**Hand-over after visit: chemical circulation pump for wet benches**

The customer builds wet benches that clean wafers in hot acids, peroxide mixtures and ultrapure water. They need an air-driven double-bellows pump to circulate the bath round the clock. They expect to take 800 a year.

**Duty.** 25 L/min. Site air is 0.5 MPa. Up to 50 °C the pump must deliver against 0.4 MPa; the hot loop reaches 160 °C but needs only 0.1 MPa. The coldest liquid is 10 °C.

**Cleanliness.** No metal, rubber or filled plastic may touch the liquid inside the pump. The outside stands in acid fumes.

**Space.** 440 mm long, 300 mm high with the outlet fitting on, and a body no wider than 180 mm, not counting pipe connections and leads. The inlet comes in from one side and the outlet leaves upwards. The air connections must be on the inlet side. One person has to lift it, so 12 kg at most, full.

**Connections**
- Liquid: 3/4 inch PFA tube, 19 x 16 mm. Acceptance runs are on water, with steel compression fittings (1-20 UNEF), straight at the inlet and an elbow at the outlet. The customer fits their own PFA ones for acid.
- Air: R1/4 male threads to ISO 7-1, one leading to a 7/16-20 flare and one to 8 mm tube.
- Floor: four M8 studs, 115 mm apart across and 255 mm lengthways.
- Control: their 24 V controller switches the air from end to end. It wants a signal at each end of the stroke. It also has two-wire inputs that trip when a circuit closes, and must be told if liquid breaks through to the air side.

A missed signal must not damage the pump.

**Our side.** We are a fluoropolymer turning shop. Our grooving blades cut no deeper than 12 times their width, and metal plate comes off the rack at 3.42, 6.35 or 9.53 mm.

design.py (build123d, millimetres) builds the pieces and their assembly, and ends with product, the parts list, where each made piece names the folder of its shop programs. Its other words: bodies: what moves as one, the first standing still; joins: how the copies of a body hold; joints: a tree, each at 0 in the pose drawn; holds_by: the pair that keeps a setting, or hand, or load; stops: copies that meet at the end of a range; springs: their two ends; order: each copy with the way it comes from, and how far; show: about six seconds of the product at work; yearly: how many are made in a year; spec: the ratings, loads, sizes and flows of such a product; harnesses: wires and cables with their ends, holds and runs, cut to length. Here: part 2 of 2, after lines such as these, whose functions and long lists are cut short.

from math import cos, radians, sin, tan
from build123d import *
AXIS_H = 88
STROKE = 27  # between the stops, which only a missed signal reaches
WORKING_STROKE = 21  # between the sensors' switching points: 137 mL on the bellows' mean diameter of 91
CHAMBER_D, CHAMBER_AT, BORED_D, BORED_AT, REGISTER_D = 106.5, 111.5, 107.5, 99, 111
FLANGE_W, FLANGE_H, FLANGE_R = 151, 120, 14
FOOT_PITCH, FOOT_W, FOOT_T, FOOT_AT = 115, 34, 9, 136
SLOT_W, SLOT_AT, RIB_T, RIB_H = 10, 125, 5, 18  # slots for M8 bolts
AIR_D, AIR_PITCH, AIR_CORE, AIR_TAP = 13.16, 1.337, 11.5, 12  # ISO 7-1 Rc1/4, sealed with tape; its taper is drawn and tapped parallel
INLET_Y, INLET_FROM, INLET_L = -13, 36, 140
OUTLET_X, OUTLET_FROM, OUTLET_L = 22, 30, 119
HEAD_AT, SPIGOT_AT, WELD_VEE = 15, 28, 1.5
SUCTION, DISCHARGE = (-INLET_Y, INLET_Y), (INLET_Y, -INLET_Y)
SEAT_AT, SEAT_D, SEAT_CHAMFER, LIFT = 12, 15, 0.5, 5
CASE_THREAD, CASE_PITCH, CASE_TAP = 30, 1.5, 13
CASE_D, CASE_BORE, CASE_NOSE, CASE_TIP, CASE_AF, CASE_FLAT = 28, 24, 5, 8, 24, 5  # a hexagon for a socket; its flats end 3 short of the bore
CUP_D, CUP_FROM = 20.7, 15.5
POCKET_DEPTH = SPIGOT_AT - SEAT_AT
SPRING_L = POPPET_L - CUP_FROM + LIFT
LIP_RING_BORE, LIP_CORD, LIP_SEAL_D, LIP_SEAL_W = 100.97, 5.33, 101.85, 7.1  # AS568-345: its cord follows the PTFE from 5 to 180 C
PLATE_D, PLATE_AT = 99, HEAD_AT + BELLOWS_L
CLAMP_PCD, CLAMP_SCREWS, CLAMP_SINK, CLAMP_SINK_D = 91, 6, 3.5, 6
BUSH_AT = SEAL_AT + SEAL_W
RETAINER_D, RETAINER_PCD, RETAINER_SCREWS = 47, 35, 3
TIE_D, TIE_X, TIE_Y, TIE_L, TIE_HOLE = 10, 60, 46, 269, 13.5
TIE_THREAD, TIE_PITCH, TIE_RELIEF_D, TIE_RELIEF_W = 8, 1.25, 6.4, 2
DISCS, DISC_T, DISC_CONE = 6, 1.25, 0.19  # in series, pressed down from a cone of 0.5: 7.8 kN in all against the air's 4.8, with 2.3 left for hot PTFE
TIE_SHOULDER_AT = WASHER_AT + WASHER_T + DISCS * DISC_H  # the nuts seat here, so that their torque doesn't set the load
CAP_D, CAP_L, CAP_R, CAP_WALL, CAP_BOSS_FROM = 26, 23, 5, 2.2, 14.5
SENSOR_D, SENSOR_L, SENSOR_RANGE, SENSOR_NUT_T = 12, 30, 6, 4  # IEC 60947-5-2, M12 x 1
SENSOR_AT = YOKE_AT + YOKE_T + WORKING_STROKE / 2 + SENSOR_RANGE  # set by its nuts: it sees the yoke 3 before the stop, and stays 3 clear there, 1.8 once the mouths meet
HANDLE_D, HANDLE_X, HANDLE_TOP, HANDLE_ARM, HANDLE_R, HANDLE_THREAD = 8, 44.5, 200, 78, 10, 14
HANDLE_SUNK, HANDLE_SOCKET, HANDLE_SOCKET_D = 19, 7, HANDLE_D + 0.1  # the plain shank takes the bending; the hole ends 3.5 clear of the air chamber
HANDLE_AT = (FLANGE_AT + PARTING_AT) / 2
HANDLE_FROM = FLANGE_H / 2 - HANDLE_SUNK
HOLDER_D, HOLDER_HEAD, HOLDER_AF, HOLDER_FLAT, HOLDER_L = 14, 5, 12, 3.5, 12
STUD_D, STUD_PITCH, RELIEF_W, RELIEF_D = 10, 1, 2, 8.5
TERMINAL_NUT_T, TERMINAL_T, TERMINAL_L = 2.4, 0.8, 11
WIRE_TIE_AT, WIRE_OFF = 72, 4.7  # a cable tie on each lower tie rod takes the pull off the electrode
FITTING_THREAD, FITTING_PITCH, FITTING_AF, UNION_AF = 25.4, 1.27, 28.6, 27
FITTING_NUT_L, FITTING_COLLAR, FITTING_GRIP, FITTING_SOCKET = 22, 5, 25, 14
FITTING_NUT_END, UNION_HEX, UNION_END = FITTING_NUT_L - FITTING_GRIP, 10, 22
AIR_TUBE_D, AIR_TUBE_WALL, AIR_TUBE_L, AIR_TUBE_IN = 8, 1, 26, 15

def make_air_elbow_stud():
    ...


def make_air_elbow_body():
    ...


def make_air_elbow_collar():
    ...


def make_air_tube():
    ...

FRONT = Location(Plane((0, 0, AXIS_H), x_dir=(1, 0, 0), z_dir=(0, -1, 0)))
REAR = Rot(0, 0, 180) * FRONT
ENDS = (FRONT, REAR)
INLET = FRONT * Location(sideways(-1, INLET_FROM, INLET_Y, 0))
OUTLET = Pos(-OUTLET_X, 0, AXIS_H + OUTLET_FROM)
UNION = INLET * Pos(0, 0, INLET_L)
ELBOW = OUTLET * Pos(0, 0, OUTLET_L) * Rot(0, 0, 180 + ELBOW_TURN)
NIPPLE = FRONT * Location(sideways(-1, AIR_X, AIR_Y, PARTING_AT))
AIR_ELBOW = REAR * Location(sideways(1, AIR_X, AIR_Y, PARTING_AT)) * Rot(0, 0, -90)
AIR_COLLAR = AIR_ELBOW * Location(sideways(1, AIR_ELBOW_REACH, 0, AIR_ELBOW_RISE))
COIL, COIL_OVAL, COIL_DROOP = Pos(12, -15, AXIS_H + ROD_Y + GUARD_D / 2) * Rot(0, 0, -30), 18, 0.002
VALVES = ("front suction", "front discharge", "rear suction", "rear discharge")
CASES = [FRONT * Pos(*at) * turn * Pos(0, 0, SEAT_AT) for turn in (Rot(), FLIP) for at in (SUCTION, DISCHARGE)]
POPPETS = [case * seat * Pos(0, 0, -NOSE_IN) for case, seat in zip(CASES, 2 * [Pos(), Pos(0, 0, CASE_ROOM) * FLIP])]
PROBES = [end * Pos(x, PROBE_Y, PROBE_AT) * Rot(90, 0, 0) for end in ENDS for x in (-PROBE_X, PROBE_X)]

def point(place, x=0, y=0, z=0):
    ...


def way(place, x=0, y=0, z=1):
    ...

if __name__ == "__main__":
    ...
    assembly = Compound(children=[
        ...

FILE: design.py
        AIR_ELBOW * make_air_elbow_stud(),  # Air elbow stud-1
        AIR_ELBOW * make_air_elbow_body(),  # Air elbow body-1
        AIR_COLLAR * make_air_elbow_collar(),  # Air elbow collar-1
        AIR_COLLAR * Pos(0, 0, -AIR_TUBE_IN) * make_air_tube(),  # Air tube-1
    ])


def made(name, material, finish, **more):
    return {name: {"folder": name.lower().replace(" ", "_"), "material": material, "finish": finish, **more}}


def thread(male, d, pitch, start, end, at=(0, 0)):
    return {"male": male, "d": d, "pitch": pitch, "from": [*at, start], "to": [*at, end]}


def copies(name, end, each=1):
    """The copies of a piece at the front (end 0) or the rear (end 1)."""
    return [f"{name}-{end * each + k + 1}" for k in range(each)]


def put(names, direction, travel):
    return {"put": names, "from": direction, "travel": travel}


def valve_steps(n):
    inner = ("Poppet", "Valve spring") if n % 2 == 0 else ("Valve spring", "Poppet")
    return [put(copies(name, n), way(CASES[n]), 45) for name in (*inner, "Valve case")]


def plate_steps(n):
    out, group = way(ENDS[n]), f"plate {n + 1}"
    halves = [put([ring], [0, 0, z], 60) for name in ("Retaining half ring", "Clamp half ring") for ring, z in zip(copies(name, n, 2), (1, -1))]
    welded = {"group": group, "steps": [{"put": copies("Drive plate", n)}, put(copies("Shaft", n), way(ENDS[n], z=-1), 60)]}
    return [put(copies("Flange O-ring", n), out, 80), *halves, put(copies("Spacer", n, CLAMP_SCREWS), out, 15), put(copies("Plate O-ring", n), out, 15),
            welded, put(["@" + group], out, 20), *[put(copies(name, n, CLAMP_SCREWS), out, 25) for name in ("Clamp lock washer", "Clamp screw")]]


def cylinder_steps(n):
    out, down, group = way(ENDS[n]), [0, 0, -1], f"cylinder {n + 1}"
    steps = [{"put": [CYLINDERS[n]]}, put(copies("Rod bush", n, 2), out, 35)]
    for k in (2 * n, 2 * n + 1):
        steps += [{"group": f"electrode {k + 1}", "steps": [
            {"put": copies("Electrode holder", k)},
            *[put(copies(name, k), [0, 0, 1], 30) for name in ("Holder O-ring", "Electrode O-ring", "Electrode washer", "Electrode")],
            put(copies("Terminal nut", k), down, 12)]}, put([f"@electrode {k + 1}"], down, 45)]
    return [{"group": group, "steps": steps}, put(["@" + group], out, 150)]


def linkage_steps(n):
    out, group = way(ENDS[n]), f"shaft seal {n + 1}"
    parts = [("Shaft bush", 1), ("Retainer", 1), ("Retainer screw", RETAINER_SCREWS), ("Yoke", 1), ("Yoke bolt", 1), ("Rod lock washer", 2), ("Rod screw", 2)]
    return [{"group": group, "steps": [{"put": copies("Seal ring", n)}, put(copies("Shaft O-ring", n), out, 10)]}, put(["@" + group], out, 40),
            *[put(copies(name, n, each), out, 40) for name, each in parts]]


def nut_steps(n):
    stack = [("Washer", n), *[("Disc spring", n + 2 * k) for k in range(DISCS)], ("Stop washer", n), ("Tie nut", n)]
    return [put(copies(name, k, 4), way(ENDS[n]), 30) for name, k in stack]


def cover_steps(n):
    out, group = way(ENDS[n]), f"cover {n + 1}"
    outer_nut, inner_nut = copies("Sensor nut", n, 2)
    return [{"group": group, "steps": [
        {"put": copies("End cover", n)}, put(copies("Proximity sensor", n), out, 20), put([outer_nut], out, 25), put([inner_nut], way(ENDS[n], z=-1), 60)]},
        put(["@" + group], out, 45), *[put(copies("Cover screw", 2 * n + k, 2), way(ENDS[n], x, 0, 0), 11) for k, x in enumerate((1, -1))],
        put(copies("Nut cap", n, 4), out, 30), put(copies("Handle", n), [0, 0, 1], 20)]


def coil(start, turns, size, growth, height):
    """Points of a cable that lies coiled clockwise on the guard tube, and droops at its sides."""
    points = []
    for angle in range(0, round(turns * 360) + 1, 30):
        a, r = radians(start - angle), size + growth * angle / 360
        x, y, z = point(COIL, r * cos(a), (r - COIL_OVAL) * sin(a), height)
        points.append([x, y, z - COIL_DROOP * x * x])
    return points


def heading(a, b):
    return list((Vector(b) - Vector(a)).normalized())


def dressed(first, last, points, start, end, **more):
    """A run that is laid by hand in a smooth curve."""
    curve = Spline([Vector(p) for p in points], tangents=[Vector(start), Vector(end)], tangent_scalars=(1, 1))
    count = round(curve.length / 9)
    return {"via": [first, round(curve.length), *[list(curve @ (k / count)) for k in range(1, count)], last], "dressed": True, **more}


def loose_end(points):
    return {"by": "open", "at": points[-1], "out": heading(points[-1], points[-2])}


def sensor_lead(n, name, route):
    at, out = point(ENDS[n], z=SENSOR_AT + SENSOR_L), way(ENDS[n])
    cores = [("+24V", "1", "1", "brown", 0.02), ("0V", "3", "3", "blue", 0.02), (f"{name} signal", "4", "4", "black", 0.01)]
    return {"name": f"{name} sensor lead",
            "ends": {"sensor": {"on": f"Proximity sensor-{n + 1}", "by": "lead", "at": at, "out": out}, "controller": loose_end(route)},
            "runs": [dressed("sensor", "controller", [at, *route], out, heading(*route[-2:]))],
            "cables": [{"kind": "3x0.34 blue cable", "d": 4.7, "from": "sensor", "to": "controller", "cores": cores}]}


def leak_lead(n, name, left, right, route):
    ends, runs, wires, along = {"controller": loose_end(route)}, [], [], heading(*route[:2])
    holds = {"fork": {"at": route[0], "along": along}}
    for pin, (colour, x, k, path) in enumerate(zip(("black", "white"), (-1, 1), ((0, 1), (3, 2))[n], (left, right)), 1):
        at = point(PROBES[k], z=HOLDER_HEAD + TERMINAL_NUT_T)
        ends[colour] = {"on": f"Electrode-{k + 1}", "by": "ring M3", "at": at, "out": [x, 0, 0], "row": [0, 0, -1]}
        tie, tie_at, inboard = f"{colour} tie", [x * (TIE_X + WIRE_OFF), (2 * n - 1) * WIRE_TIE_AT, AXIS_H - TIE_Y - WIRE_OFF], way(ENDS[n], z=-1)
        holds[tie] = {"tie": f"Rod sleeve-{pin + 2}", "at": tie_at, "along": inboard}
        runs += [dressed(colour, tie, [Vector(at) + (x * TERMINAL_L, 0, 0), tie_at], [x, 0, 0], inboard), dressed(tie, "fork", [tie_at, *path, route[0]], inboard, along)]
        wires.append([f"{name} leak {pin}", f"{colour}.1", f"controller.{pin}", f"AWG20 {colour}", 0.01])
    return {"name": f"{name} leak lead", "after": "Elbow nut-1", "ends": ends, "holds": holds,
            "runs": [*runs, dressed("fork", "controller", route, along, heading(*route[-2:]), cover="sleeve")], "wires": wires}


CYLINDERS = ["Front cylinder-1", "Rear cylinder-1"]
CARRIAGE = [("Drive plate", 1), ("Plate O-ring", 1), ("Clamp half ring", 2), ("Spacer", CLAMP_SCREWS), ("Clamp lock washer", CLAMP_SCREWS), ("Clamp screw", CLAMP_SCREWS),
            ("Shaft", 1), ("Yoke", 1), ("Yoke bolt", 1), ("Connecting rod", 1), ("Rod lock washer", 2), ("Rod screw", 2)]
STAINLESS = ("stainless steel 304", "stainless steel")
PTFE = ("PTFE", "white plastic")
PFA = ("PFA", "#d5dfee plastic")  # translucent
SPRING_STEEL = {"material": "stainless spring steel 301", "finish": "stainless steel"}
UNION_UNIT = {"bought": "compression union for 3/4 inch tube, 1-20 UNEF, 316", "material": "stainless steel 316", "finish": "stainless steel"}
ELBOW_UNIT = {**UNION_UNIT, "bought": "compression elbow for 3/4 inch tube, 1-20 UNEF, 316"}
AIR_ELBOW_NAME = "push-in elbow R1/4, 8 mm tube, 10 bar"
BODY_THREAD, NUT_THREAD = ([thread(male, FITTING_THREAD, FITTING_PITCH, -FITTING_SOCKET, FITTING_NUT_END)] for male in (True, False))
CAP_THREAD = [thread(False, TIE_THREAD, TIE_PITCH, CAP_BOSS_FROM, CAP_L - CAP_WALL)]
AIR_THREAD = [thread(True, AIR_D, AIR_PITCH, 2, -9)]
HANDLE_SEAT = [{"male": False, "d": HANDLE_D, "pitch": 1.25, "from": [HANDLE_X, FLANGE_H / 2 - HANDLE_SOCKET, HANDLE_AT], "to": [HANDLE_X, HANDLE_FROM - 2, HANDLE_AT]}]
TO_FRONT = dict(zip(VALVES, (LIFT, 0, 0, LIFT)))  # the front bellows fills while the rear one empties
TO_REAR = dict(zip(VALVES, (0, LIFT, LIFT, 0)))
SHUT = dict.fromkeys(VALVES, 0)

product = {
    "name": "PTFE air-driven bellows pump",
    "yearly": 800,
    "pieces": {
        **made("Front cylinder", "aluminium A356", "white paint", threads=HANDLE_SEAT),  # the coat is baked PTFE
        **made("Rear cylinder", "aluminium A356", "white paint", threads=HANDLE_SEAT),  # the coat is baked PTFE
        **made("Pump head", *PTFE, threads=[thread(False, CASE_THREAD, CASE_PITCH, s * SPIGOT_AT, s * (SPIGOT_AT - CASE_TAP), at) for s in (1, -1) for at in (SUCTION, DISCHARGE)]),
        **made("Inlet tube", *PFA),
        **made("Outlet tube", *PFA),
        **made("Valve case", *PTFE, threads=[thread(True, CASE_THREAD, CASE_PITCH, CASE_NOSE, POCKET_DEPTH)]),
        **made("Poppet", *PTFE),
        **made("Valve spring", *PFA, flexible=True),  # drawn at its free length, into both seats
        **made("Bellows", *PTFE),
        **made("Retaining half ring", *STAINLESS),
        **made("Clamp half ring", *STAINLESS),
        **made("Drive plate", *STAINLESS),
        **made("Shaft", *STAINLESS),
        **made("Shaft bush", *PTFE),
        **made("Retainer", *STAINLESS),
        **made("Yoke", "structural steel S355", "nickel"),
        **made("Connecting rod", *STAINLESS),
        **made("Guard tube", *PTFE),  # the upper one lies next to the hot outlet tube
        **made("Tie rod", *STAINLESS, threads=[thread(True, TIE_THREAD, TIE_PITCH, s * TIE_L / 2, s * (TIE_SHOULDER_AT + TIE_RELIEF_W)) for s in (1, -1)]),
        **made("Rod sleeve", "PFA", "#d9dbe2 plastic"),  # translucent
        **made("Nut cap", "PP", "#d3d5d2 plastic", threads=CAP_THREAD),  # translucent
        **made("End cover", "PP", "#ebe5d2 plastic"),
        **made("Handle", "stainless steel 304", "white paint", threads=[thread(True, HANDLE_D, 1.25, 0, HANDLE_THREAD)]),  # cold-drawn rod under baked PTFE
        **made("Electrode holder", *PTFE, threads=[thread(True, STUD_D, STUD_PITCH, -RELIEF_W, -HOLDER_L)]),
        **made("Air tube", *PFA),
        "Flange O-ring": {"bought": f"ORING {LIP_RING_BORE}x{LIP_CORD}", "material": "rubber FKM"},
        "Plate O-ring": {"bought": "ORING 76x3", "material": "rubber FKM"},
        "Shaft O-ring": {"bought": "ORING 15x2.65", "material": "rubber FKM"},
        "Holder O-ring": {"bought": "ORING 8x1.5", "material": "rubber FKM"},
        "Electrode O-ring": {"bought": "ORING 3x1", "material": "rubber FKM"},
        "Seal ring": {"bought": "rod seal ring for ISO 7425-2 housing 12 x 19.5 x 3.2, carbon-filled PTFE", "material": "PTFE", "finish": "black plastic", "grams": 0.4},
        "Clamp screw": {"bought": "ISO4762 M3x10", "material": "stainless steel 304"},
        "Retainer screw": {"bought": "ISO10642 M4x12", "material": "stainless steel 304"},  # with a DIN 267-28 locking patch
        "Yoke bolt": {"bought": "ISO10642 M6x25"},  # sunk, so that the yoke's face is the sensor's target; with a DIN 267-28 locking patch
        "Rod screw": {"bought": "ISO4762 M5x20", "material": "stainless steel 304"},
        "Spacer": {"bought": "round stainless spacer 4.5 x 3.2 x 3", "material": "stainless steel 304", "finish": "stainless steel", "grams": 0.2},
        "Clamp lock washer": {"bought": "ribbed lock washer M3, 3.2 x 5.5 x 0.45", **SPRING_STEEL, "grams": 0.05},
        "Rod lock washer": {"bought": "ribbed lock washer M5, 5.3 x 9 x 0.6", **SPRING_STEEL, "grams": 0.2},
        "Rod bush": {"bought": "wrapped composite bush 8 x 10 x 8", "material": "steel, bronze and PTFE", "finish": "steel", "grams": 1.6},
        "Washer": {"bought": "ISO7089 M10", "material": "stainless steel 304"},
        "Disc spring": {"bought": "stainless Belleville spring 20 x 10.2 x 1.25, free height 1.75, 1950 N as fitted", **SPRING_STEEL, "grams": 2.3},
        "Stop washer": {"bought": "ISO7089 M8", "material": "stainless steel 304"},
        "Tie nut": {"bought": "ISO4032 M8", "material": "stainless steel 316"},
        "Cover screw": {"bought": "ISO7045 M3x10", "material": "PVDF", "finish": "white plastic"},
        "Proximity sensor": {"bought": "inductive sensor M12 x 30, quasi-flush, 6 mm, PNP 24 V, with lead", "material": "stainless steel 303", "finish": "stainless steel",
                             "grams": 20, "threads": [thread(True, SENSOR_D, 1, 0, SENSOR_L)]},
        "Sensor nut": {"bought": "sensor lock nut M12x1, 17 across flats", "material": "stainless steel 303", "finish": "stainless steel",
                       "grams": 4, "threads": [thread(False, SENSOR_D, 1, 0, SENSOR_NUT_T)]},
        "Electrode": {"bought": "ISO4762 M3x25", "material": "stainless steel 316"},  # threaded for 18, plain under the head
        "Electrode washer": {"bought": "ISO7089 M3", "material": "stainless steel 316"},
        "Terminal nut": {"bought": "ISO4032 M3", "material": "stainless steel 316"},
        "Union body": {**UNION_UNIT, "grams": 60, "threads": BODY_THREAD},
        "Union nut": {**UNION_UNIT, "grams": 42, "threads": NUT_THREAD},
        "Elbow body": {**ELBOW_UNIT, "grams": 140, "threads": BODY_THREAD},
        "Elbow nut": {**ELBOW_UNIT, "grams": 42, "threads": NUT_THREAD},
        "Air nipple": {"bought": "flare nipple R1/4 to 7/16-20, 10 bar", "material": "stainless steel 316", "finish": "stainless steel", "grams": 25, "threads": AIR_THREAD},
        "Air elbow stud": {"bought": AIR_ELBOW_NAME, "material": "brass", "finish": "nickel", "grams": 16, "threads": AIR_THREAD},
        "Air elbow body": {"bought": AIR_ELBOW_NAME, "material": "pbt", "finish": "black plastic", "grams": 8},  # it swivels on its stud
        "Air elbow collar": {"bought": AIR_ELBOW_NAME, "material": "pom", "finish": "light grey plastic", "grams": 0.5},
    },
    "bodies": {"frame": CYLINDERS, "carriage": [c for name, each in CARRIAGE for n in (0, 1) for c in copies(name, n, each)],
               **{valve: copies("Poppet", n) for n, valve in enumerate(VALVES)}},
    "joins": [["Inlet tube-1", "Pump head-1", "weld"], ["Outlet tube-1", "Pump head-1", "weld"],  # hot-gas fillet of PFA
              *[[f"Bellows-{n}", "Pump head-1", "weld"] for n in (1, 2)],  # PFA rod in the vee, dressed flush: the liquid side has no clamped joint
              ["Union nut-1", "Inlet tube-1", "crimp"], ["Elbow nut-1", "Outlet tube-1", "crimp"],  # each nut wedges a ferrule onto its tube
              ["Air elbow collar-1", "Air tube-1", "press"],  # held by the elbow's own collet and sealed by its lip ring
              *[[f"Shaft-{n}", f"Drive plate-{n}", "weld"] for n in (1, 2)],  # TIG all round, so that no air gets behind the plate's O-ring
              *[[f"Handle-{n + 1}", CYLINDERS[n], "glue"] for n in (0, 1)],  # locking compound on the masked thread and shank
              *[[bush, CYLINDERS[n], "press"] for n in (0, 1) for bush in copies("Rod bush", n, 2)]],
    "joints": [{"name": "stroke", "type": "slide", "on": "frame", "moves": "carriage", "at": point(FRONT, z=BUSH_AT), "axis": way(FRONT), "range": [-STROKE / 2, STROKE / 2], "holds_by": "load"},
               *[{"name": valve, "type": "slide", "on": "frame", "moves": valve, "at": point(place, z=CUP_FROM), "axis": way(place), "range": [0, LIFT]}
                 for valve, place in zip(VALVES, POPPETS)]],  # the poppets are also free to turn
    "stops": [{"joint": "stroke", "at": -STROKE / 2, "between": ["Yoke-1", "Retainer-1"]}, {"joint": "stroke", "at": STROKE / 2, "between": ["Yoke-2", "Retainer-2"]},
              *[{"joint": valve, "at": at, "between": [f"Poppet-{n + 1}", other]} for n, valve in enumerate(VALVES)
                for at, other in zip((LIFT, 0) if n % 2 else (0, LIFT), ("Pump head-1", f"Valve case-{n + 1}"))]],
    # A bellows is clamped at its flange and at its end rim, flexes only in its folds, and is free at mid-stroke
    "springs": [*[{"copy": f"Bellows-{n + 1}", "from": ["frame", point(end, z=HEAD_AT)], "to": ["carriage", point(end, z=PLATE_AT)]} for n, end in enumerate(ENDS)],
                *[{"copy": f"Valve spring-{n + 1}", "from": ["frame", point(place, z=CUP_FROM + SPRING_L)], "to": [VALVES[n], point(place, z=CUP_FROM)]}
                  for n, place in enumerate(POPPETS)]],
    "order": [{"put": ["Pump head-1"]}, put(["Inlet tube-1"], way(INLET), 25), put(["Outlet tube-1"], way(OUTLET), 30),
              *[step for n in range(4) for step in valve_steps(n)], *[put(copies("Bellows", n), way(ENDS[n]), 50) for n in (0, 1)], *plate_steps(0), *plate_steps(1),
              *cylinder_steps(0), put(copies("Guard tube", 0, 2), way(REAR), 260), *cylinder_steps(1),
              put(copies("Connecting rod", 0, 2), way(FRONT), 290),  # they line the cylinders up before the nuts are tightened
              put(copies("Rod sleeve", 0, 4), way(FRONT), 260), put(copies("Tie rod", 0, 4), way(FRONT), 280), *nut_steps(0), *nut_steps(1),
              *linkage_steps(0), *linkage_steps(1), *cover_steps(0), *cover_steps(1),
              put(["Air nipple-1"], way(NIPPLE), 15), put(["Air elbow stud-1", "Air elbow body-1", "Air elbow collar-1"], way(AIR_ELBOW), 15),
              put(["Air tube-1"], way(AIR_COLLAR), 20), put(["Union body-1", "Union nut-1"], way(UNION), 30), put(["Elbow body-1", "Elbow nut-1"], way(ELBOW), 30),
              put(copies("Terminal nut", 1, 4), [0, 0, -1], 12)],  # onto the ring terminals
    "harnesses": [
        sensor_lead(0, "Front", [[9, -217, 90], [34, -215, 101], [56, -184, 122], [74, -140, 153], [64, -100, 176], [42, -76, 181], *coil(-75, 3, 58, 5.5, 8.5)]),
        sensor_lead(1, "Rear", [[14, 222, 90], [60, 222, 100], [92, 176, 118], [80, 138, 150], [50, 118, 176], [24, 100, 181], [-2, 78, 190], [-8, 52, 190], *coil(120, 3, 55, 5.5, 3)]),
        leak_lead(0, "Front", [[-82, -64, 52], [-90, -76, 84], [-88, -76, 120], [-62, -90, 152], [-25, -97, 172], [8, -94, 177], [12, -82, 177]],
                  [[80, -64, 52], [90, -92, 95], [74, -96, 146], [36, -92, 168], [4, -80, 172]], coil(-90, 1.5, 77, 4.5, 3)),
        leak_lead(1, "Rear", [[-84, 60, 70], [-76, 56, 140], [-44, 62, 174], [-2, 54, 184]],
                  [[78, 64, 52], [82, 80, 90], [74, 84, 146], [48, 84, 176], [14, 76, 185], [6, 56, 186]], coil(105, 1.5, 76, -5.5, 14)),
    ],
    "show": [*2 * [{"move": TO_FRONT, "seconds": 0.2}, {"move": {"stroke": WORKING_STROKE / 2}, "seconds": 1.2},
                   {"move": TO_REAR, "seconds": 0.2}, {"move": {"stroke": -WORKING_STROKE / 2}, "seconds": 1.2}], {"move": SHUT, "seconds": 0.2}],
    "spec": {
        "size": [None, 2 * (SENSOR_AT + SENSOR_L), None], "volts": 24,
        "bar": 5, "range_c": [5, 180],  # of air and of the liquid; 3 bar at most above 50 C, 2 bar above 100 C
        "meets": ["ultrapure water", "HF", "H2SO4", "H2O2", "NH4OH"],  # the pump itself; for the acids, PFA fittings replace the two steel ones
        "wetted": ["Pump head-1", "Inlet tube-1", "Outlet tube-1", "Union body-1", "Elbow body-1", *copies("Bellows", 0, 2),
                   *[c for name in ("Valve case", "Poppet", "Valve spring") for c in copies(name, 0, 4)]],
        "work": [{"drive": "stroke", "by": "fluid", "out": "stroke", "travel": STROKE, "newtons": 2930, "rated": 3195}],  # 4.5 bar of liquid from 5 bar of air
        "loads": [*[{"in": cylinder, "bar": 5} for cylinder in CYLINDERS], {"in": "Pump head-1", "bar": 4.5}, {"in": "Outlet tube-1", "bar": 4.5},
                  {"on": "Handle-1", "newtons": 90, "way": [0, 0, 1], "at": [0, -HANDLE_AT, HANDLE_TOP - HANDLE_D]}],  # the full pump hangs on one handle
        "flows": [*[{"of": "water", "bar": 4.5, "in": point(INLET, z=INLET_L - 5), "out": point(OUTLET, z=OUTLET_L - 5),
                     "open": dict.fromkeys(pair, LIFT), "shut": SHUT} for pair in (VALVES[:2], VALVES[2:])],  # the two valves of a bellows open in turn
                  *[{"of": "air", "bar": 5, "in": point(port, z=5), "out": point(end, 0, CLAMP_PCD / 4, CHAMBER_AT - 5)} for port, end in zip((NIPPLE, AIR_ELBOW), ENDS)]],
        "mates": [["Inlet tube-1", "tube 19.05", point(UNION), way(UNION)], ["Outlet tube-1", "tube 19.05", point(ELBOW), way(ELBOW)],  # they measure 19.0
                  *[[cylinder, "Rc1/4", point(port), way(port)] for cylinder, port in zip(CYLINDERS, (NIPPLE, AIR_ELBOW))],
                  *[[cylinder, f"foot slots {SLOT_W} wide, {FOOT_PITCH} apart"] for cylinder in CYLINDERS]],
    },
}
